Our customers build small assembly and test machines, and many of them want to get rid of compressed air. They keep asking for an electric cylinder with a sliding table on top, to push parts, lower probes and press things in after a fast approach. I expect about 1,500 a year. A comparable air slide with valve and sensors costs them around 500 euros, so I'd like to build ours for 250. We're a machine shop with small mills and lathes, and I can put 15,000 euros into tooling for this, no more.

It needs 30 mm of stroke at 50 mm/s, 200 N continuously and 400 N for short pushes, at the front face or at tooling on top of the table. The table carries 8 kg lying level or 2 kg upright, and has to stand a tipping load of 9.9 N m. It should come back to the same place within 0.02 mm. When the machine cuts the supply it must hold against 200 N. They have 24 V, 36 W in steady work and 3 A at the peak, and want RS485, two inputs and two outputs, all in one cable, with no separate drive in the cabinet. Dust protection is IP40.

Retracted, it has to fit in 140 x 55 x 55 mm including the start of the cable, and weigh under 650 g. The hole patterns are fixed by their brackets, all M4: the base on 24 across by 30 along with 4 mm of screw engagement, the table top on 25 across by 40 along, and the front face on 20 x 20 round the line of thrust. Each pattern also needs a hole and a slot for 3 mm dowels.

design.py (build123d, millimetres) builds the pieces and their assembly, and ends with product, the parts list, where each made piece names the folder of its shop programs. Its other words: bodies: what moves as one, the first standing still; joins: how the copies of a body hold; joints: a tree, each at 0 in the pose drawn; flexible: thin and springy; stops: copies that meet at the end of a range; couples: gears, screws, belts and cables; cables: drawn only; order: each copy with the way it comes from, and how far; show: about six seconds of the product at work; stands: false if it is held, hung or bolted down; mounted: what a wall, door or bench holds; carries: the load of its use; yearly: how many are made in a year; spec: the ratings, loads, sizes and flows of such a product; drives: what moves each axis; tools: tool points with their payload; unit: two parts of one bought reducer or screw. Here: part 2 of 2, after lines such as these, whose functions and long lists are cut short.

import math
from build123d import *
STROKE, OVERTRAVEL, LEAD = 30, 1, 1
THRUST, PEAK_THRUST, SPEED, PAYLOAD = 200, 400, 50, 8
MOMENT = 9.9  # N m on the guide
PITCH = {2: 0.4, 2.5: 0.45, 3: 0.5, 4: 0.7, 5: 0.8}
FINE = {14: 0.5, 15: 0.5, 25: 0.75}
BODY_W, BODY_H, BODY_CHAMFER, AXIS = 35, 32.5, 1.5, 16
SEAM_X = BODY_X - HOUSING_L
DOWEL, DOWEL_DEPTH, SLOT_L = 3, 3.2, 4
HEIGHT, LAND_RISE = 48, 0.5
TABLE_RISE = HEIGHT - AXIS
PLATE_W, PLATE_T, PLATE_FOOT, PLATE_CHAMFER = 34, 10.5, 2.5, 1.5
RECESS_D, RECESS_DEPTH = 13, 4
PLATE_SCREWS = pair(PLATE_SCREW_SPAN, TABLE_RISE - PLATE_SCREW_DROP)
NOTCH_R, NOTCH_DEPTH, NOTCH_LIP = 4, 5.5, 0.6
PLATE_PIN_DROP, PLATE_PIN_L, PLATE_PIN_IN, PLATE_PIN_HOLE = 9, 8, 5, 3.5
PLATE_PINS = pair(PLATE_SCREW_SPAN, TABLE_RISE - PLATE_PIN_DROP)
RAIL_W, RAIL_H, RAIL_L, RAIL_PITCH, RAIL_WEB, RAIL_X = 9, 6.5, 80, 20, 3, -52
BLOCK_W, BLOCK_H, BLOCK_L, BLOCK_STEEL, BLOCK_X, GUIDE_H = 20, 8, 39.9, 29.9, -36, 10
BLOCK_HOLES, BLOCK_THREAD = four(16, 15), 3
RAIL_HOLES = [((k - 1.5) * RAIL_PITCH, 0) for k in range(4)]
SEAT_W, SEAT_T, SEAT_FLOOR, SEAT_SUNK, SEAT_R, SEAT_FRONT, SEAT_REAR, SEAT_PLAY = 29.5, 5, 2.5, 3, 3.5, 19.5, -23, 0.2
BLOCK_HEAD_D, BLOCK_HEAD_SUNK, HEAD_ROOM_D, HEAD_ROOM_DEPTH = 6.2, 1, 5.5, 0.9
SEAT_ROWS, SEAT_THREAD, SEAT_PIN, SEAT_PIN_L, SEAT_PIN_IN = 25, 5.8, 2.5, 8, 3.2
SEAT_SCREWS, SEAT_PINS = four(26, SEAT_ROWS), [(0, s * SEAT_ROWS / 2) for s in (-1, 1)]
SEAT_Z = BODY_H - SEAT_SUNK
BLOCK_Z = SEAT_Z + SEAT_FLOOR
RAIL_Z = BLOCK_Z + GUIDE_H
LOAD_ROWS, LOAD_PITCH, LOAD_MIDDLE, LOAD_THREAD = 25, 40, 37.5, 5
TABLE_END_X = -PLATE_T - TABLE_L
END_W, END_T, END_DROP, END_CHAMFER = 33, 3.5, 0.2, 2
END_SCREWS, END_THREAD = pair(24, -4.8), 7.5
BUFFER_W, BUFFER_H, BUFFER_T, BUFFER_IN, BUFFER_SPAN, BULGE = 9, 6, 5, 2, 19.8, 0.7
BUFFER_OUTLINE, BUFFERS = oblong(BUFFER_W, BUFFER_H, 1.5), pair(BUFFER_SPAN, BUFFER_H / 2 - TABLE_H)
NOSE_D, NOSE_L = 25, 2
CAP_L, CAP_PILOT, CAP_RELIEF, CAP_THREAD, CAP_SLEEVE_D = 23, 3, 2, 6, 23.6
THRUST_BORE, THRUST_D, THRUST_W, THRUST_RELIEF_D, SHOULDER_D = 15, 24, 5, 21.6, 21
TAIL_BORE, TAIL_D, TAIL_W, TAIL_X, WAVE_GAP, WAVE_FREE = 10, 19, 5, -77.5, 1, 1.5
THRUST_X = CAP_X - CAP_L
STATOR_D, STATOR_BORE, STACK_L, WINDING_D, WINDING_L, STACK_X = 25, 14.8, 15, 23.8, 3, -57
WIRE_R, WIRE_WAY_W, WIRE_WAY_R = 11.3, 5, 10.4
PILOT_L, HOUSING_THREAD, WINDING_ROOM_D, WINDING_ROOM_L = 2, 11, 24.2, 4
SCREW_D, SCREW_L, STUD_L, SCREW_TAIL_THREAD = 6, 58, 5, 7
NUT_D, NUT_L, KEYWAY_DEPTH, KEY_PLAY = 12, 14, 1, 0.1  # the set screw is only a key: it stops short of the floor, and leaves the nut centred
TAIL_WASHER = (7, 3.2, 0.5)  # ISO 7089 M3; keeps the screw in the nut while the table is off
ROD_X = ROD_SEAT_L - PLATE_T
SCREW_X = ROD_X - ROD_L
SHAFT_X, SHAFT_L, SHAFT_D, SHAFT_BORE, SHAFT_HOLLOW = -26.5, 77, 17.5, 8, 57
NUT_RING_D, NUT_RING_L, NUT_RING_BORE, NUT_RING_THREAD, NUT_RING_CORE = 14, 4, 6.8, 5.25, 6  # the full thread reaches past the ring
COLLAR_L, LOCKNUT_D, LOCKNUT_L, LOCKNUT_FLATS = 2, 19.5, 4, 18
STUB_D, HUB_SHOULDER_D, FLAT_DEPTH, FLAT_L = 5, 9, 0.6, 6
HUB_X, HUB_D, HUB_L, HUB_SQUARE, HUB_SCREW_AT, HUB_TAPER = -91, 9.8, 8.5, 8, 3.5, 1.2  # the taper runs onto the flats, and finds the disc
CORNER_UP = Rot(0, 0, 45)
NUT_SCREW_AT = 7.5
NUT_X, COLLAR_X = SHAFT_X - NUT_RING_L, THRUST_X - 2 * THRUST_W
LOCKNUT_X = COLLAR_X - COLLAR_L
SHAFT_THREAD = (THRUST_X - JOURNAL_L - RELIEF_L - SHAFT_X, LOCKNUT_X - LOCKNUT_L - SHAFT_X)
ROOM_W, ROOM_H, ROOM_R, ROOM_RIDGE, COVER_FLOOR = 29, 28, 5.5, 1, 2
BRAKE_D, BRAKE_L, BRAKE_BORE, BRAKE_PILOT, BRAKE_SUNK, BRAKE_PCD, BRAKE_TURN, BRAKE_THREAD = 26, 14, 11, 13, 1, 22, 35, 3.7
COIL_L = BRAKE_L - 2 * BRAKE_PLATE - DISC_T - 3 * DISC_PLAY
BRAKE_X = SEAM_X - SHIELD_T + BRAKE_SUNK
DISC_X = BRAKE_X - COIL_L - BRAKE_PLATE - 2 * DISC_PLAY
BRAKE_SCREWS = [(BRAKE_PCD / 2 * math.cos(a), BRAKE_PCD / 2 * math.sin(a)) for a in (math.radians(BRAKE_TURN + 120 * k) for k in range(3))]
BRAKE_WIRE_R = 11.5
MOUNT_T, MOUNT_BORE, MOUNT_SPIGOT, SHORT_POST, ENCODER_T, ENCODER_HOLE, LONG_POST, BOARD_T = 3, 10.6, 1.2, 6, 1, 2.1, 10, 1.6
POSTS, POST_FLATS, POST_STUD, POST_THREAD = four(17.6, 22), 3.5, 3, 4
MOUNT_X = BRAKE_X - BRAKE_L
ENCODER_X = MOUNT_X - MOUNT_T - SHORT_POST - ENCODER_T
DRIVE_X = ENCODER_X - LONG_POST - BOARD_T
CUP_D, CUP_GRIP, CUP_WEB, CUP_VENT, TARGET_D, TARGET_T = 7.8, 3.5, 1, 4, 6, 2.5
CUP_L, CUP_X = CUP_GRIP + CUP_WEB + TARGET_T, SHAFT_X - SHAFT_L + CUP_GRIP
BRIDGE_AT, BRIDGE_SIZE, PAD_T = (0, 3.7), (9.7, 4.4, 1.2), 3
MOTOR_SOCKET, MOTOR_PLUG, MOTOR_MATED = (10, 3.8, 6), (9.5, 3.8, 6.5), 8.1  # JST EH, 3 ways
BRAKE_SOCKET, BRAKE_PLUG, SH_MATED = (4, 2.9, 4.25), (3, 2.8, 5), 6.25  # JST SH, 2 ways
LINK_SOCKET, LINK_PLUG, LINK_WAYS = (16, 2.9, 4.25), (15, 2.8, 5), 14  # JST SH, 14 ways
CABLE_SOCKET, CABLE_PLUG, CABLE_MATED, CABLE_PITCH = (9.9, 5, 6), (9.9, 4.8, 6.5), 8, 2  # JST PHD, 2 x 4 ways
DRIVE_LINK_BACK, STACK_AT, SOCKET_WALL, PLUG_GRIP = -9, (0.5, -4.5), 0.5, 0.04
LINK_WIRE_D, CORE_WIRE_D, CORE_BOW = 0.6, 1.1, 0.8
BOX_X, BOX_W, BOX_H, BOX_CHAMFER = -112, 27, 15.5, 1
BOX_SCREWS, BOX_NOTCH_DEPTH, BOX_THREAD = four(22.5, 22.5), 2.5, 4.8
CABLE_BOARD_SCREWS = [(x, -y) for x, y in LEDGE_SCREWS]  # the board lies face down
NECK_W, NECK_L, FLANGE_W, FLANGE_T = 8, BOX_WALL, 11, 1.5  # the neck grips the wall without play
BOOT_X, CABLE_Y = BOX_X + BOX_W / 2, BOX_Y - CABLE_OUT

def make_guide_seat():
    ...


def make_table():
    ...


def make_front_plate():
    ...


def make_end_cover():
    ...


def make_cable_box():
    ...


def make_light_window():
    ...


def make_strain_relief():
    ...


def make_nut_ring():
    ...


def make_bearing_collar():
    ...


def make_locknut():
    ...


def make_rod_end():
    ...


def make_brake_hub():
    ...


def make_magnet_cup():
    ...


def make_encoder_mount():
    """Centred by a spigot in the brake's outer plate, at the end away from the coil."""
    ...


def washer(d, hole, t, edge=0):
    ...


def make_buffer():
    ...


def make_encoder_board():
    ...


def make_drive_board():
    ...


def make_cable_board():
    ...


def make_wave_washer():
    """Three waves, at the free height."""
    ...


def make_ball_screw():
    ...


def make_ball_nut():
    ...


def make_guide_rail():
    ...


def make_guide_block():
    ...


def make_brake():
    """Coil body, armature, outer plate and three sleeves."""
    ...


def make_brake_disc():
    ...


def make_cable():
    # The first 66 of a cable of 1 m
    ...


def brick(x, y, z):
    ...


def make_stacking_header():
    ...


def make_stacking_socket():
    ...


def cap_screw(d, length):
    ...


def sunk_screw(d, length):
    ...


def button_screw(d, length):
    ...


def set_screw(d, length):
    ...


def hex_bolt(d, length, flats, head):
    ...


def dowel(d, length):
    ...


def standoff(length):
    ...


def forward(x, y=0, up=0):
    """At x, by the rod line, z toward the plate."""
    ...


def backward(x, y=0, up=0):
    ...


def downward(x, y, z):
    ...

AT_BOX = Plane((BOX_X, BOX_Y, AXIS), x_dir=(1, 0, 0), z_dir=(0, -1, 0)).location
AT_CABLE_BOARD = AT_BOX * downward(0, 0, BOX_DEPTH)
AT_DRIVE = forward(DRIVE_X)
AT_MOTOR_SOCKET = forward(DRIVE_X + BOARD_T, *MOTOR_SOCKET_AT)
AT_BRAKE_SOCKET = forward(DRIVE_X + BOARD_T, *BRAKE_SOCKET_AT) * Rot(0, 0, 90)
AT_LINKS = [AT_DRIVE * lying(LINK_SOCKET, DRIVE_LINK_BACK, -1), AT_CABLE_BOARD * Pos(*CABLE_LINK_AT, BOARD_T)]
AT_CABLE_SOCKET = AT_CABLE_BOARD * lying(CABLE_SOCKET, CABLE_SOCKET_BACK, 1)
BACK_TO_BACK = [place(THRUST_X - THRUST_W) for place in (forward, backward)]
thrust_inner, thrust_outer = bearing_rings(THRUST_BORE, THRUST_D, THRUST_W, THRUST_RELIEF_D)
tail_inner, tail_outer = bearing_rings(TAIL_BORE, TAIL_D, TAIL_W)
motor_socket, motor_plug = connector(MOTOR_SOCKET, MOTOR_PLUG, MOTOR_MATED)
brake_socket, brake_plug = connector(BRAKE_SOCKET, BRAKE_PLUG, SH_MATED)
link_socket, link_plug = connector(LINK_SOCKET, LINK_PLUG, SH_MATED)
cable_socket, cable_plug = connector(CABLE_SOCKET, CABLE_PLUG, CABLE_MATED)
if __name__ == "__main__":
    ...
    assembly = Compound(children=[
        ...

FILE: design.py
        *[place * thrust_outer for place in BACK_TO_BACK],  # Thrust bearing outer
        forward(COLLAR_X) * make_bearing_collar(),  # Bearing collar-1
        forward(LOCKNUT_X) * make_locknut(),  # Locknut-1
        forward(TAIL_X - TAIL_W) * tail_inner,  # Rear bearing inner-1
        forward(TAIL_X - TAIL_W) * tail_outer,  # Rear bearing outer-1
        forward(TAIL_X - TAIL_W - (WAVE_GAP + WAVE_FREE) / 2) * make_wave_washer(),  # Wave washer-1
        forward(NUT_X) * make_ball_nut(),  # Ball nut-1
        forward(SHAFT_X) * make_nut_ring(),  # Nut ring-1
        Pos(SHAFT_X - NUT_SCREW_AT, 0, AXIS + NUT_D / 2 - KEYWAY_DEPTH + KEY_PLAY + 3) * set_screw(2, 3),  # Nut set screw-1

        forward(SCREW_X) * make_ball_screw(),  # Ball screw-1
        backward(SCREW_X - SCREW_L) * washer(*TAIL_WASHER),  # Tail washer-1
        backward(SCREW_X - SCREW_L - TAIL_WASHER[2]) * button_screw(3, 6),  # Tail screw-1
        forward(ROD_X) * make_rod_end(),  # Rod end-1
        forward(-RECESS_DEPTH) * Rot(0, 0, 90) * hex_bolt(5, 10, 8, 3.5),  # Rod bolt-1
        forward(0) * make_front_plate(),  # Front plate-1
        *[forward(-NOTCH_DEPTH, *at) * cap_screw(4, 12) for at in PLATE_SCREWS],  # Plate screw
        *[forward(-PLATE_T - PLATE_PIN_IN, *at) * dowel(DOWEL, PLATE_PIN_L) for at in PLATE_PINS],  # Plate dowel
        forward(-PLATE_T, 0, TABLE_RISE) * make_table(),  # Table-1
        forward(TABLE_END_X, 0, TABLE_RISE) * make_end_cover(),  # End cover-1
        *[backward(TABLE_END_X - END_T, y, TABLE_RISE + up) * sunk_screw(3, 10) for y, up in END_SCREWS],  # End screw
        *[forward(TABLE_END_X - BUFFER_IN, y, TABLE_RISE + up) * make_buffer() for y, up in BUFFERS],  # Buffer

        Pos(RAIL_X, 0, RAIL_Z) * make_guide_rail(),  # Guide rail-1
        *[downward(RAIL_X + x, y, RAIL_Z - RAIL_WEB) * cap_screw(3, 6) for x, y in RAIL_HOLES],  # Rail screw
        Pos(BLOCK_X, 0, BLOCK_Z) * make_guide_block(),  # Guide block-1
        Pos(BLOCK_X, 0, SEAT_Z) * make_guide_seat(),  # Guide seat-1
        *[downward(BLOCK_X + x, y, SEAT_Z + BLOCK_HEAD_SUNK) * button_screw(3, 4) for x, y in BLOCK_HOLES],  # Block screw
        *[Pos(BLOCK_X + x, y, SEAT_Z + SEAT_T) * button_screw(2.5, 10) for x, y in SEAT_SCREWS],  # Seat screw
        *[Pos(BLOCK_X + x, y, SEAT_Z - SEAT_PIN_IN) * dowel(SEAT_PIN, SEAT_PIN_L) for x, y in SEAT_PINS],  # Seat dowel

        forward(BRAKE_X) * make_brake(),  # Brake-1
        forward(DISC_X) * CORNER_UP * make_brake_disc(),  # Brake disc-1
        forward(HUB_X) * CORNER_UP * make_brake_hub(),  # Brake hub-1
        Pos(HUB_X - HUB_SCREW_AT, 0, AXIS + STUB_D / 2 - FLAT_DEPTH + 3) * set_screw(2, 3),  # Hub set screw-1
        forward(MOUNT_X) * make_encoder_mount(),  # Encoder mount-1
        *[backward(MOUNT_X - MOUNT_T, *at) * cap_screw(2, 20) for at in BRAKE_SCREWS],  # Brake screw
        forward(CUP_X) * make_magnet_cup(),  # Magnet cup-1
        forward(CUP_X - CUP_L) * washer(TARGET_D, 0, TARGET_T, 0.2),  # Encoder magnet-1
        *[backward(MOUNT_X - MOUNT_T, *at) * standoff(SHORT_POST) for at in POSTS],  # Short standoff
        forward(ENCODER_X) * make_encoder_board(),  # Encoder board-1
        *[backward(ENCODER_X, *at) * standoff(LONG_POST) for at in POSTS],  # Long standoff
        AT_DRIVE * make_drive_board(),  # Drive board-1
        *[backward(DRIVE_X, *at) * cap_screw(2, 5) for at in POSTS],  # Board screw
        backward(DRIVE_X, *BRIDGE_AT) * brick(*BRIDGE_SIZE),  # Bridge chip-1
        backward(DRIVE_X - BRIDGE_SIZE[2], *BRIDGE_AT) * brick(*BRIDGE_SIZE[:2], PAD_T),  # Thermal pad-1
        backward(ENCODER_X, *STACK_AT) * make_stacking_header(),  # Stacking header-1
        forward(DRIVE_X + BOARD_T, *STACK_AT) * make_stacking_socket(),  # Stacking socket-1
        AT_MOTOR_SOCKET * motor_socket,  # Motor socket-1
        AT_MOTOR_SOCKET * motor_plug,  # Motor plug-1
        AT_BRAKE_SOCKET * brake_socket,  # Brake socket-1
        AT_BRAKE_SOCKET * brake_plug,  # Brake plug-1
        *[place * link_socket for place in AT_LINKS],  # Link socket
        *[place * link_plug for place in AT_LINKS],  # Link plug

        AT_BOX * make_cable_box(),  # Cable box-1
        AT_BOX * Pos(0, 0, BOX_H) * make_light_window(),  # Light window-1
        *[AT_BOX * Pos(*at, BOX_H - BOX_NOTCH_DEPTH) * cap_screw(2, 16) for at in BOX_SCREWS],  # Box screw
        AT_CABLE_BOARD * make_cable_board(),  # Cable board-1
        *[AT_CABLE_BOARD * Pos(*at, BOARD_T) * cap_screw(2, 4) for at in CABLE_BOARD_SCREWS],  # Cable board screw
        AT_CABLE_SOCKET * cable_socket,  # Cable socket-1
        AT_CABLE_SOCKET * cable_plug,  # Cable plug-1
        forward(BOOT_X, CABLE_Y) * make_strain_relief(),  # Strain relief-1
        forward(BOOT_X, CABLE_Y) * make_cable(),  # Cable-1
    ])


# ======== The product

FRONT, REAR, ABOVE, BELOW, NEAR, FAR = [1, 0, 0], [-1, 0, 0], [0, 0, 1], [0, 0, -1], [0, -1, 0], [0, 1, 0]
BLACK, ALUMINIUM, EXTRUDED, FREE_STEEL = "black anodised", "aluminium 6061-T6", "aluminium 6063-T6", "free-cutting steel 11SMnPb30"


def made(name, material, finish, *threads):
    return {name: {"folder": name.lower().replace(" ", "_"), "material": material, "finish": finish, **({"threads": list(threads)} if threads else {})}}


def thread(male, d, z0, z1, at=(0, 0)):
    return {"male": male, "d": d, "pitch": (PITCH | FINE)[d], "from": [*at, z0], "to": [*at, z1]}


def each(name, count):
    return [f"{name}-{k + 1}" for k in range(count)]


def put(copies, way=None, travel=30):
    return {"put": [copies] if isinstance(copies, str) else copies, **({"from": way, "travel": travel} if way else {})}


def wire(d, colour, *points):
    return {"d": d, "finish": f"{colour} plastic", "through": [["body", list(at), list(way)] for at, way in points]}


# The motor's and the brake's wires are cut 3 longer than their way, and lie in a slight bow
def motor_wire(k, colour):
    """Rises in the shield's notch, and passes over the brake in the ridge of the room."""
    z, over = AXIS + WIRE_R, AXIS + (BRAKE_D + ROOM_H) / 4 + ROOM_RIDGE / 2 - 0.1
    return wire(1, colour, ((STACK_X - STACK_L - WINDING_L, 1.2 * k, z), REAR), ((SEAM_X, 1.2 * k, z), REAR), ((BRAKE_X, 1.2 * k, over), REAR),
                ((MOUNT_X, 1.2 * k, over), REAR), ((DRIVE_X + BOARD_T + MOTOR_MATED, 2.5 * k, z), REAR))


def brake_wire(k, colour):
    """From the rim of the coil, along the far wall."""
    z, beside = AXIS + k / 2, (BRAKE_D + ROOM_W) / 4
    return wire(0.8, colour, ((BRAKE_X - 2 * BRAKE_SUNK, BRAKE_D / 2, z), (-1, 1, 0)), ((BRAKE_X - COIL_L / 2, beside, z), REAR), ((MOUNT_X, beside, z), REAR),
                ((ENCODER_X + ENCODER_T, BRAKE_WIRE_R, z), REAR), ((DRIVE_X + BOARD_T + SH_MATED, BRAKE_WIRE_R, z), REAR))


def bent(place, start, corners, end):
    """Points and headings along a way whose corners (x, y, z, radius) are rounded."""
    points = [(place * Pos(*p[:3])).position for p in (start, *corners, end)]
    ways = [(b - a).normalized() for a, b in zip(points, points[1:])]
    way = [(points[0], ways[0])]
    for at, u, v, (*_, r) in zip(points[1:], ways, ways[1:], corners):
        reach = r * math.tan(math.radians(u.get_angle(v)) / 2)
        way += [(at - u * reach, u), (at + v * reach, v)]
    way.append((points[-1], ways[-1]))
    return [b for a, b in zip([None, *way], way) if a is None or (a[0] - b[0]).length > 0.01]


def link_wire(k, colour):
    """One of a flat bundle over 50 long, which lies round the box in a loop, so that the box can be lifted off, unplugged and turned to any of its four exits."""
    pin, (lane, level), least = (LINK_WAYS - 1) / 2 - k, divmod(k, 2), 3 * LINK_WIRE_D
    end, start = ((AT_BOX.inverse() * place * Pos(0, 0, SH_MATED)).position for place in AT_LINKS)
    r, z = least + lane * LINK_WIRE_D, start.Z - least - level * LINK_WIRE_D
    rear, front, top = -5.5 - r, 3.5 + r, 5 + r
    corners = [(pin, start.Y, z, least), (rear, -3.5, z, least), (rear, top, z, r), (front, top, z, r), (front, 2.4 - k / 2, z, least), (end.X, pin, end.Z + 1.1 * least, least)]
    return wire(LINK_WIRE_D, colour, *bent(AT_BOX, (pin, start.Y, start.Z), corners, (end.X, pin, end.Z)))


def core(k, colour):
    """From the end of the jacket, in a bow, to its crimp in the cable's plug."""
    column, row = k // 2 - 1.5, 0.5 - k % 2
    end = (AT_CABLE_SOCKET * Pos(column * CABLE_PITCH, row * CABLE_PITCH, CABLE_MATED)).position
    start = Vector(BOOT_X - NECK_L - FLANGE_T, CABLE_Y + row * CORE_WIRE_D, AXIS - column * CORE_WIRE_D)
    return wire(CORE_WIRE_D, colour, (start, REAR), ((start + end) / 2 + Vector(FAR) * CORE_BOW, (end - start).normalized()), (end, REAR))


MOTOR = "frameless brushless servo motor 25 x 21, 24 V 16 W, 0.05 N m at 3000 rpm, 0.1 N m and 2.5 A peak"
BALL_SCREW = "ground ball screw 6 x 1 with cylindrical nut 12 x 14"
GUIDE = "miniature linear ball guide MGN9H, rail 80"
BRAKE = "spring-applied brake 26 x 14, 0.06 N m, released by 24 V and held open by 12 V 1.3 W"
THRUST_BEARING = "angular contact ball bearing 71802, 15 x 24 x 5, matched back-to-back pair (DB) with light preload"

product = {
    "name": "Miniature table-type electric cylinder",
    "yearly": 1500,
    "pieces": {
        **made("Motor housing", EXTRUDED, BLACK, thread(False, NOSE_D, -PILOT_L, -HOUSING_THREAD)),
        **made("Rear cover", EXTRUDED, BLACK),
        **made("End shield", ALUMINIUM, "aluminium"),
        **made("Front cap", ALUMINIUM, "aluminium", thread(True, NOSE_D, -CAP_PILOT - CAP_RELIEF, -CAP_PILOT - CAP_RELIEF - CAP_THREAD)),
        **made("Guide seat", ALUMINIUM, BLACK),
        **made("Table", ALUMINIUM, BLACK),
        **made("Front plate", ALUMINIUM, BLACK),
        **made("End cover", ALUMINIUM, BLACK),
        **made("Cable box", ALUMINIUM, BLACK),
        **made("Light window", "PC", "light grey plastic"),
        **made("Strain relief", "TPU", "black plastic"),
        **made("Rotor shaft", "alloy steel 42CrMo4", "steel", thread(True, THRUST_BORE, *SHAFT_THREAD), thread(False, NUT_RING_D, 0, -NUT_RING_THREAD)),
        **made("Nut ring", FREE_STEEL, "blackened steel", thread(True, NUT_RING_D, 0, -NUT_RING_L)),
        **made("Bearing collar", FREE_STEEL, "blackened steel"),
        **made("Locknut", FREE_STEEL, "blackened steel", thread(False, THRUST_BORE, 0, -LOCKNUT_L)),
        **made("Rod end", "stainless steel 303", "stainless steel"),
        **made("Brake hub", "steel C45", "blackened steel"),
        **made("Magnet cup", "brass C360", "brass"),
        **made("Encoder mount", ALUMINIUM, "aluminium"),
        **made("Buffer ring", "rubber NBR", "black rubber"),
        **made("Buffer", "rubber NBR", "black rubber"),
        **made("Dust ring", "felt", "grey felt"),
        **made("Encoder board", "FR4", "green plastic"),
        **made("Drive board", "FR4", "green plastic"),
        **made("Cable board", "FR4", "green plastic"),
        "Stator": {"bought": MOTOR, "finish": "copper", "material": "steel", "grams": 36},
        "Rotor magnet": {"bought": MOTOR, "finish": "nickel", "material": "steel", "grams": 8},
        "Ball screw": {"bought": BALL_SCREW, "finish": "steel", "material": "steel", "grams": 11,
                       "threads": [thread(True, 4, 0, STUD_L), thread(False, 3, -SCREW_L, SCREW_TAIL_THREAD - SCREW_L)]},
        "Ball nut": {"bought": BALL_SCREW, "finish": "steel", "material": "steel", "grams": 9},
        "Guide rail": {"bought": GUIDE, "finish": "stainless steel", "material": "steel", "grams": 30},
        "Guide block": {"bought": GUIDE, "finish": "stainless steel", "material": "steel", "grams": 26,
                        "threads": [thread(False, 3, 0, BLOCK_THREAD, at) for at in BLOCK_HOLES]},
        "Brake": {"bought": BRAKE, "finish": "zinc steel", "material": "steel", "grams": 32},
        "Brake disc": {"bought": BRAKE, "finish": "brown plastic", "grams": 1},
        "Thrust bearing inner": {"bought": THRUST_BEARING, "finish": "steel", "material": "steel", "grams": 3},
        "Thrust bearing outer": {"bought": THRUST_BEARING, "finish": "steel", "material": "steel", "grams": 4},
        "Rear bearing inner": {"bought": "BEARING 6800"},
        "Rear bearing outer": {"bought": "BEARING 6800"},
        "Wave washer": {"bought": "wave washer 18.6 x 15.6 x 0.2, 1.5 high, for a 19 mm bearing", "finish": "blackened steel", "material": "spring steel", "grams": 0.1, "flexible": True},
        "Encoder magnet": {"bought": "diametral NdFeB magnet 6 x 2.5, grade N35SH for 150 C", "finish": "nickel", "grams": 0.5},
        "Bridge chip": {"bought": "three-phase bridge chip DRV8313PWP, 60 V 2.5 A", "finish": "black plastic", "grams": 0.1},
        "Thermal pad": {"bought": "self-adhesive thermal pad 3 mm, 3 W/mK", "finish": "blue rubber", "material": "silicone", "grams": 0.2},
        "Stacking header": {"bought": "raised SMD stacking header 2 x 10, pitch 1.27, for boards 10 apart, 1 A a way", "finish": "black plastic", "grams": 0.5},
        "Stacking socket": {"bought": "SMD socket 2 x 10, pitch 1.27, 4.4 high, 1 A a way", "finish": "black plastic", "grams": 0.3},
        "Motor socket": {"bought": "JST B3B-EH-A socket, 3 A", "finish": "white plastic", "grams": 0.2},
        "Motor plug": {"bought": "JST EHR-3 plug, 3 A", "finish": "white plastic", "grams": 0.2},
        "Brake socket": {"bought": "JST BM02B-SRSS-TB socket, 1 A", "finish": "white plastic", "grams": 0.1},
        "Brake plug": {"bought": "JST SHR-02V-S plug, 1 A", "finish": "white plastic", "grams": 0.1},
        "Link socket": {"bought": "JST SH 14-way socket, 1 A a way (SM14B-SRSS-TB lying, BM14B-SRSS-TB upright)", "finish": "white plastic", "grams": 0.3},
        "Link plug": {"bought": "JST SHR-14V-S plug, 1 A a way", "finish": "white plastic", "grams": 0.2},
        "Cable socket": {"bought": "JST S8B-PHDSS socket, 3 A a way", "finish": "white plastic", "grams": 0.4},
        "Cable plug": {"bought": "JST PHDR-08VS plug, 3 A a way with AWG 22", "finish": "white plastic", "grams": 0.4},
        "Cable": {"bought": "screened PUR cable 6.5 mm, 8 cores, AWG 22 for the supply, 24 V 3 A", "finish": "black plastic", "material": "TPU", "grams": 4},
        **{name: {"bought": f"brass standoff M2 x {length}, male-female", "finish": "brass", "material": "brass", "grams": length * 0.08,
                  "threads": [thread(True, 2, 0, -POST_STUD), thread(False, 2, length, length - POST_THREAD)]}
           for name, length in (("Short standoff", SHORT_POST), ("Long standoff", LONG_POST))},
        "Plate screw": {"bought": "ISO4762 M4x12", "finish": "dark grey phosphated"},
        **{name: {"bought": standard} for name, standard in {
            "Shield screw": "ISO4762 M2.5x10", "Cover screw": "ISO10642 M2x6", "Nut set screw": "ISO4026 M2x3", "Hub set screw": "ISO4026 M2x3",
            "Tail washer": "ISO7089 M3", "Tail screw": "ISO7380 M3x6", "Rod bolt": "ISO4017 M5x10",
            "Plate dowel": "ISO2338 3x8", "End screw": "ISO10642 M3x10", "Rail screw": "ISO4762 M3x6", "Block screw": "ISO7380 M3x4",
            "Seat screw": "ISO7380 M2.5x10", "Seat dowel": "ISO2338 2.5x8", "Shield dowel": "ISO2338 2x6", "Brake screw": "ISO4762 M2x20", "Board screw": "ISO4762 M2x5",
            "Box screw": "ISO4762 M2x16", "Cable board screw": "ISO4762 M2x4"}.items()},
    },
    "bodies": {
        "body": ["Motor housing-1"],
        "table": ["Table-1", "Front plate-1", "End cover-1", "Guide rail-1", "Ball screw-1", "Tail washer-1", "Tail screw-1", "Rod end-1", "Rod bolt-1",
                  *each("Plate screw", 2), *each("Plate dowel", 2), *each("End screw", 2), *each("Buffer", 2), *each("Rail screw", 4)],
        "rotor": ["Rotor shaft-1", "Rotor magnet-1", *each("Thrust bearing inner", 2), "Rear bearing inner-1", "Bearing collar-1", "Locknut-1", "Ball nut-1",
                  "Nut ring-1", "Nut set screw-1", "Brake hub-1", "Hub set screw-1", "Brake disc-1", "Magnet cup-1", "Encoder magnet-1"],
    },
    "joins": [
        ["Stator-1", "Motor housing-1", "glue"], ["Rotor magnet-1", "Rotor shaft-1", "glue"],
        ["Magnet cup-1", "Rotor shaft-1", "glue"], ["Encoder magnet-1", "Magnet cup-1", "glue"],
        ["Buffer ring-1", "Front cap-1", "glue"], ["Dust ring-1", "Front cap-1", "glue"], ["Light window-1", "Cable box-1", "glue"],
        *[[copy, "End cover-1", "glue"] for copy in each("Buffer", 2)],
        *[[copy, "Rotor shaft-1", "press"] for copy in (*each("Thrust bearing inner", 2), "Rear bearing inner-1")],
        *[[copy, "Table-1", "press"] for copy in each("Plate dowel", 2)],
        *[[copy, "Motor housing-1", "press"] for copy in (*each("Seat dowel", 2), "Shield dowel-1")],
        *[[copy, "Drive board-1", "solder"] for copy in ("Bridge chip-1", "Motor socket-1", "Brake socket-1", "Link socket-1", "Stacking socket-1")],
        ["Stacking header-1", "Encoder board-1", "solder"],
        ["Link socket-2", "Cable board-1", "solder"], ["Cable socket-1", "Cable board-1", "solder"], ["Thermal pad-1", "Bridge chip-1", "glue"],
        # Medium-strength thread locker, which a tool undoes, on the threads that turn with the rotor or take its torque or thrust
        *[[copy, "Rotor shaft-1", "glue"] for copy in ("Locknut-1", "Nut ring-1", "Nut set screw-1")],
        *[[copy, "Ball screw-1", "glue"] for copy in ("Rod end-1", "Tail screw-1")],
        *[[copy, "End shield-1", "glue"] for copy in each("Brake screw", 3)],
        ["Hub set screw-1", "Brake hub-1", "glue"], ["Rod bolt-1", "Rod end-1", "glue"], ["Front cap-1", "Motor housing-1", "glue"],
        # The plugs have friction locks and come out by hand
        ["Motor plug-1", "Motor socket-1", "press"], ["Brake plug-1", "Brake socket-1", "press"],
        ["Link plug-1", "Link socket-1", "press"], ["Link plug-2", "Link socket-2", "press"], ["Cable plug-1", "Cable socket-1", "press"],
        ["Strain relief-1", "Cable-1", "overmould"],
    ],
    "joints": [
        {"name": "stroke", "type": "slide", "on": "body", "moves": "table", "at": [BLOCK_X, 0, RAIL_Z - RAIL_H / 2], "axis": FRONT,
         "range": [-OVERTRAVEL, STROKE + OVERTRAVEL]},
        {"name": "rotor", "type": "hinge", "on": "body", "moves": "rotor", "at": [THRUST_X - THRUST_W, 0, AXIS], "axis": FRONT},
    ],
    # The buffers meet first. Behind them metal stops the table at -2.5 and 34, before the screw's tail reaches shaft or nut.
    "stops": [{"joint": "stroke", "at": -OVERTRAVEL, "between": ["Front plate-1", "Buffer ring-1"]},
              {"joint": "stroke", "at": STROKE + OVERTRAVEL, "between": ["Buffer-1", "Guide seat-1"]}],
    "couples": [{"follows": "rotor", "drive": "stroke", "ratio": -360 / LEAD, "between": ["Ball nut-1", "Ball screw-1"], "unit": True}],
    # 0.05 N m on a 1 mm lead at 80% gives 250 N, and 0.1 N m gives 500 N; 3000 rpm gives 50 mm/s. The brake holds 370 N.
    # Rotor and 8 kg take 0.038 N m at 2000 mm/s2, and 0.078 N m with the rated thrust on top.
    # Homing, after every loss of supply: retract at 5 mm/s and 80 N until the buffer ring stalls the table, 0.25 into the rubber. That fixes the turn,
    #   and the encoder's absolute angle the rest. Until then, and outside 0 to 30, the controller allows no more than this speed and thrust.
    "drives": [{"joint": "stroke", "by": ["Stator-1", "Rotor magnet-1"], "rated": THRUST, "peak": PEAK_THRUST, "speed": SPEED, "brake": True}],
    "tools": [{"on": "Table-1", "at": [-PLATE_T - LOAD_MIDDLE, 0, HEIGHT], "payload_kg": PAYLOAD}],
    # 24 V feed, 1.5 A rated and 3 A peak: from the machine's supply by two cores and the 3 A cable plug, the cable board (3 A fuse, surge diode)
    #   and three 1 A link wires a pole to the drive board. The machine's stop relay cuts this rail.
    # 24 V bus, behind a blocking diode, so that the turning motor cannot hold the feed up: 52 uF at 50 V, and a 56 ohm chopper from 29 V (15 W; a stop returns 12).
    # 3.3 V, 0.6 A: LMR16006 on the bus; it reaches the encoder board by the 20-way stacking header.
    # Motor, 2.5 A peak: DRV8313 bridge at 40 kHz with two shunts, by the three motor wires and a 3 A plug. Without the feed the bridge is held in reset.
    # Brake: on the feed, so it closes with the stop whatever the controller does; transistor and freewheel diode on the drive board, by the two brake wires.
    #   0.2 A for 0.2 s, then pulsed at one half: 1.3 W.
    # Encoder: MA730 on the encoder board, read there by the STM32G431, which also trips on its own temperature and on the motor's I2t.
    # Two NPN inputs, on below 9 V: two cores, optocouplers on the cable board, two link wires, header.
    # Two NPN outputs, 0.1 A: clamped, short-proof switches on the encoder board, header, two link wires, two cores.
    # RS485: transceiver and surge diode on the encoder board, header, two link wires, surge diode on the cable board, two cores. Status lights: two link wires.
    # The cable's screen is earthed at the machine's end.
    "cables": [
        *[motor_wire(k, colour) for k, colour in ((-1, "yellow"), (0, "red"), (1, "blue"))],
        *[brake_wire(k, colour) for k, colour in ((-1, "red"), (1, "black"))],
        *[link_wire(k, colour) for k, colour in enumerate(["red"] * 3 + ["black"] * 3 + ["white"] * 8)],
        *[core(k, colour) for k, colour in enumerate(("black", "red", "green", "yellow", "pink", "grey", "brown", "white"))],
    ],
    "order": [
        put("Motor housing-1"),
        put("Stator-1", REAR),
        put(each("Seat dowel", 2), ABOVE), put("Shield dowel-1", REAR),
        {"group": "screw", "steps": [put(["Ball screw-1", "Ball nut-1"]), put("Tail washer-1", REAR), put("Tail screw-1", REAR)]},
        {"group": "spindle", "steps": [
            put("Rotor shaft-1"),
            put(["Thrust bearing inner-1", "Thrust bearing outer-1"], REAR, 75),
            put(["Thrust bearing inner-2", "Thrust bearing outer-2"], REAR, 75),
            put("Bearing collar-1", REAR, 65), put("Locknut-1", REAR, 65), put("Rotor magnet-1", REAR, 55),
            put("@screw", FRONT, 60), put("Nut set screw-1", ABOVE), put("Nut ring-1", FRONT)]},
        put("@spindle", FRONT, 95),
        # With the cap still off, a sleeve under the shaft's nose takes the pressing force past the thrust bearings.
        put(["Rear bearing inner-1", "Rear bearing outer-1"], REAR),

        {"group": "nose", "steps": [put("Front cap-1"), put("Dust ring-1", FRONT), put("Buffer ring-1", FRONT)]},
        put("@nose", FRONT),
        put("Rod end-1", FRONT),
        {"group": "shield", "steps": [put("End shield-1"), put("Wave washer-1", FRONT)]},
        put("@shield", REAR, 35), put(each("Shield screw", 4), REAR, 35),
        put("Brake hub-1", REAR), put("Hub set screw-1", ABOVE),
        put(["Brake-1", "Brake disc-1"], REAR), put("Encoder mount-1", REAR), put(each("Brake screw", 3), REAR),
        put("Magnet cup-1", REAR), put("Encoder magnet-1", REAR),
        {"group": "encoder", "steps": [put("Encoder board-1"), put("Stacking header-1", REAR)]},
        put(each("Short standoff", 4), REAR), put("@encoder", REAR), put(each("Long standoff", 4), REAR),
        {"group": "drive", "steps": [
            put("Drive board-1"), put("Bridge chip-1", REAR), put(["Motor socket-1", "Brake socket-1", "Link socket-1", "Stacking socket-1"], FRONT)]},
        put("@drive", REAR), put(each("Board screw", 4), REAR), put("Thermal pad-1", REAR),
        {"put": ["Motor plug-1"], "path": [[5, 0, 0], [0, 0, 20]]}, {"put": ["Brake plug-1"], "path": [[3.4, 0, 0], [0, 20, 0]]},
        put("Rear cover-1", REAR, 55), put(each("Cover screw", 4)[:2], BELOW), put(each("Cover screw", 4)[2:], FAR),
        {"group": "guide", "steps": [put("Guide seat-1"), put("Guide block-1", ABOVE), put(each("Block screw", 4), BELOW)]},
        put("@guide", ABOVE), put(each("Seat screw", 4), ABOVE),
        {"group": "slide", "steps": [put("Table-1"), put(each("Plate dowel", 2), FRONT), put("Guide rail-1", BELOW), put(each("Rail screw", 4), BELOW)]},
        put("@slide", FRONT, 95),
        {"group": "stop", "steps": [put("End cover-1"), put(each("Buffer", 2), FRONT)]},
        put("@stop", REAR, 40), put(each("End screw", 2), REAR, 45),
        put("Front plate-1", FRONT), put(each("Plate screw", 2), FRONT), put("Rod bolt-1", FRONT),
        {"group": "lead", "steps": [put("Cable-1"), put("Strain relief-1", REAR)]},
        {"group": "terminal", "steps": [put("Cable board-1"), put(["Link socket-2", "Cable socket-1"], FAR), put("Cable plug-1", FRONT)]},
        # The cable is plugged in on the bench, so board and cable go into the box together.
        {"group": "box", "steps": [put("Cable box-1"), put("Light window-1", FAR), put(["@terminal", "@lead"], FAR), put(each("Cable board screw", 2), FAR), put("Link plug-2", FAR)]},
        put("Link plug-1", NEAR), put("@box", NEAR), put(each("Box screw", 4), NEAR),
    ],
    "show": [{"light": True, "seconds": 0.4}, {"move": {"stroke": 24}, "seconds": 1}, {"move": {"stroke": STROKE}, "seconds": 1.4, "steady": True},
             {"move": {"stroke": 0}, "seconds": 1.2}, {"move": {"stroke": STROKE / 2}, "seconds": 1}, {"move": {"stroke": 0}, "seconds": 1}],
    "carries": [{"on": ["Table-1"], "newtons": PAYLOAD * 9.81}, {"on": ["Front plate-1"], "newtons": THRUST, "way": REAR}],
    # Bolted into a guarded machine: the gap between plate and nose closes with the full thrust.
    "stands": False,
    "mounted": ["Motor housing-1"],
    "spec": {
        "size": [127, 50, HEIGHT],
        "grams": 540,
        "volts": 24, "watts": 36, "ip": 40,
        "loads": [{"on": "Front plate-1", "newtons": PEAK_THRUST, "way": REAR, "at": [0, 0, AXIS]},
                  {"on": "Table-1", "newtons": PEAK_THRUST, "way": REAR, "at": [-PLATE_T - LOAD_MIDDLE, 0, HEIGHT]},
                  {"on": "Table-1", "newtons": MOMENT * 1000 / -BLOCK_X, "way": BELOW, "at": [0, 0, HEIGHT]}],
        "mates": [["Table-1", "M4"], ["Front plate-1", "M4"], ["Motor housing-1", "M4"]],
    },
}
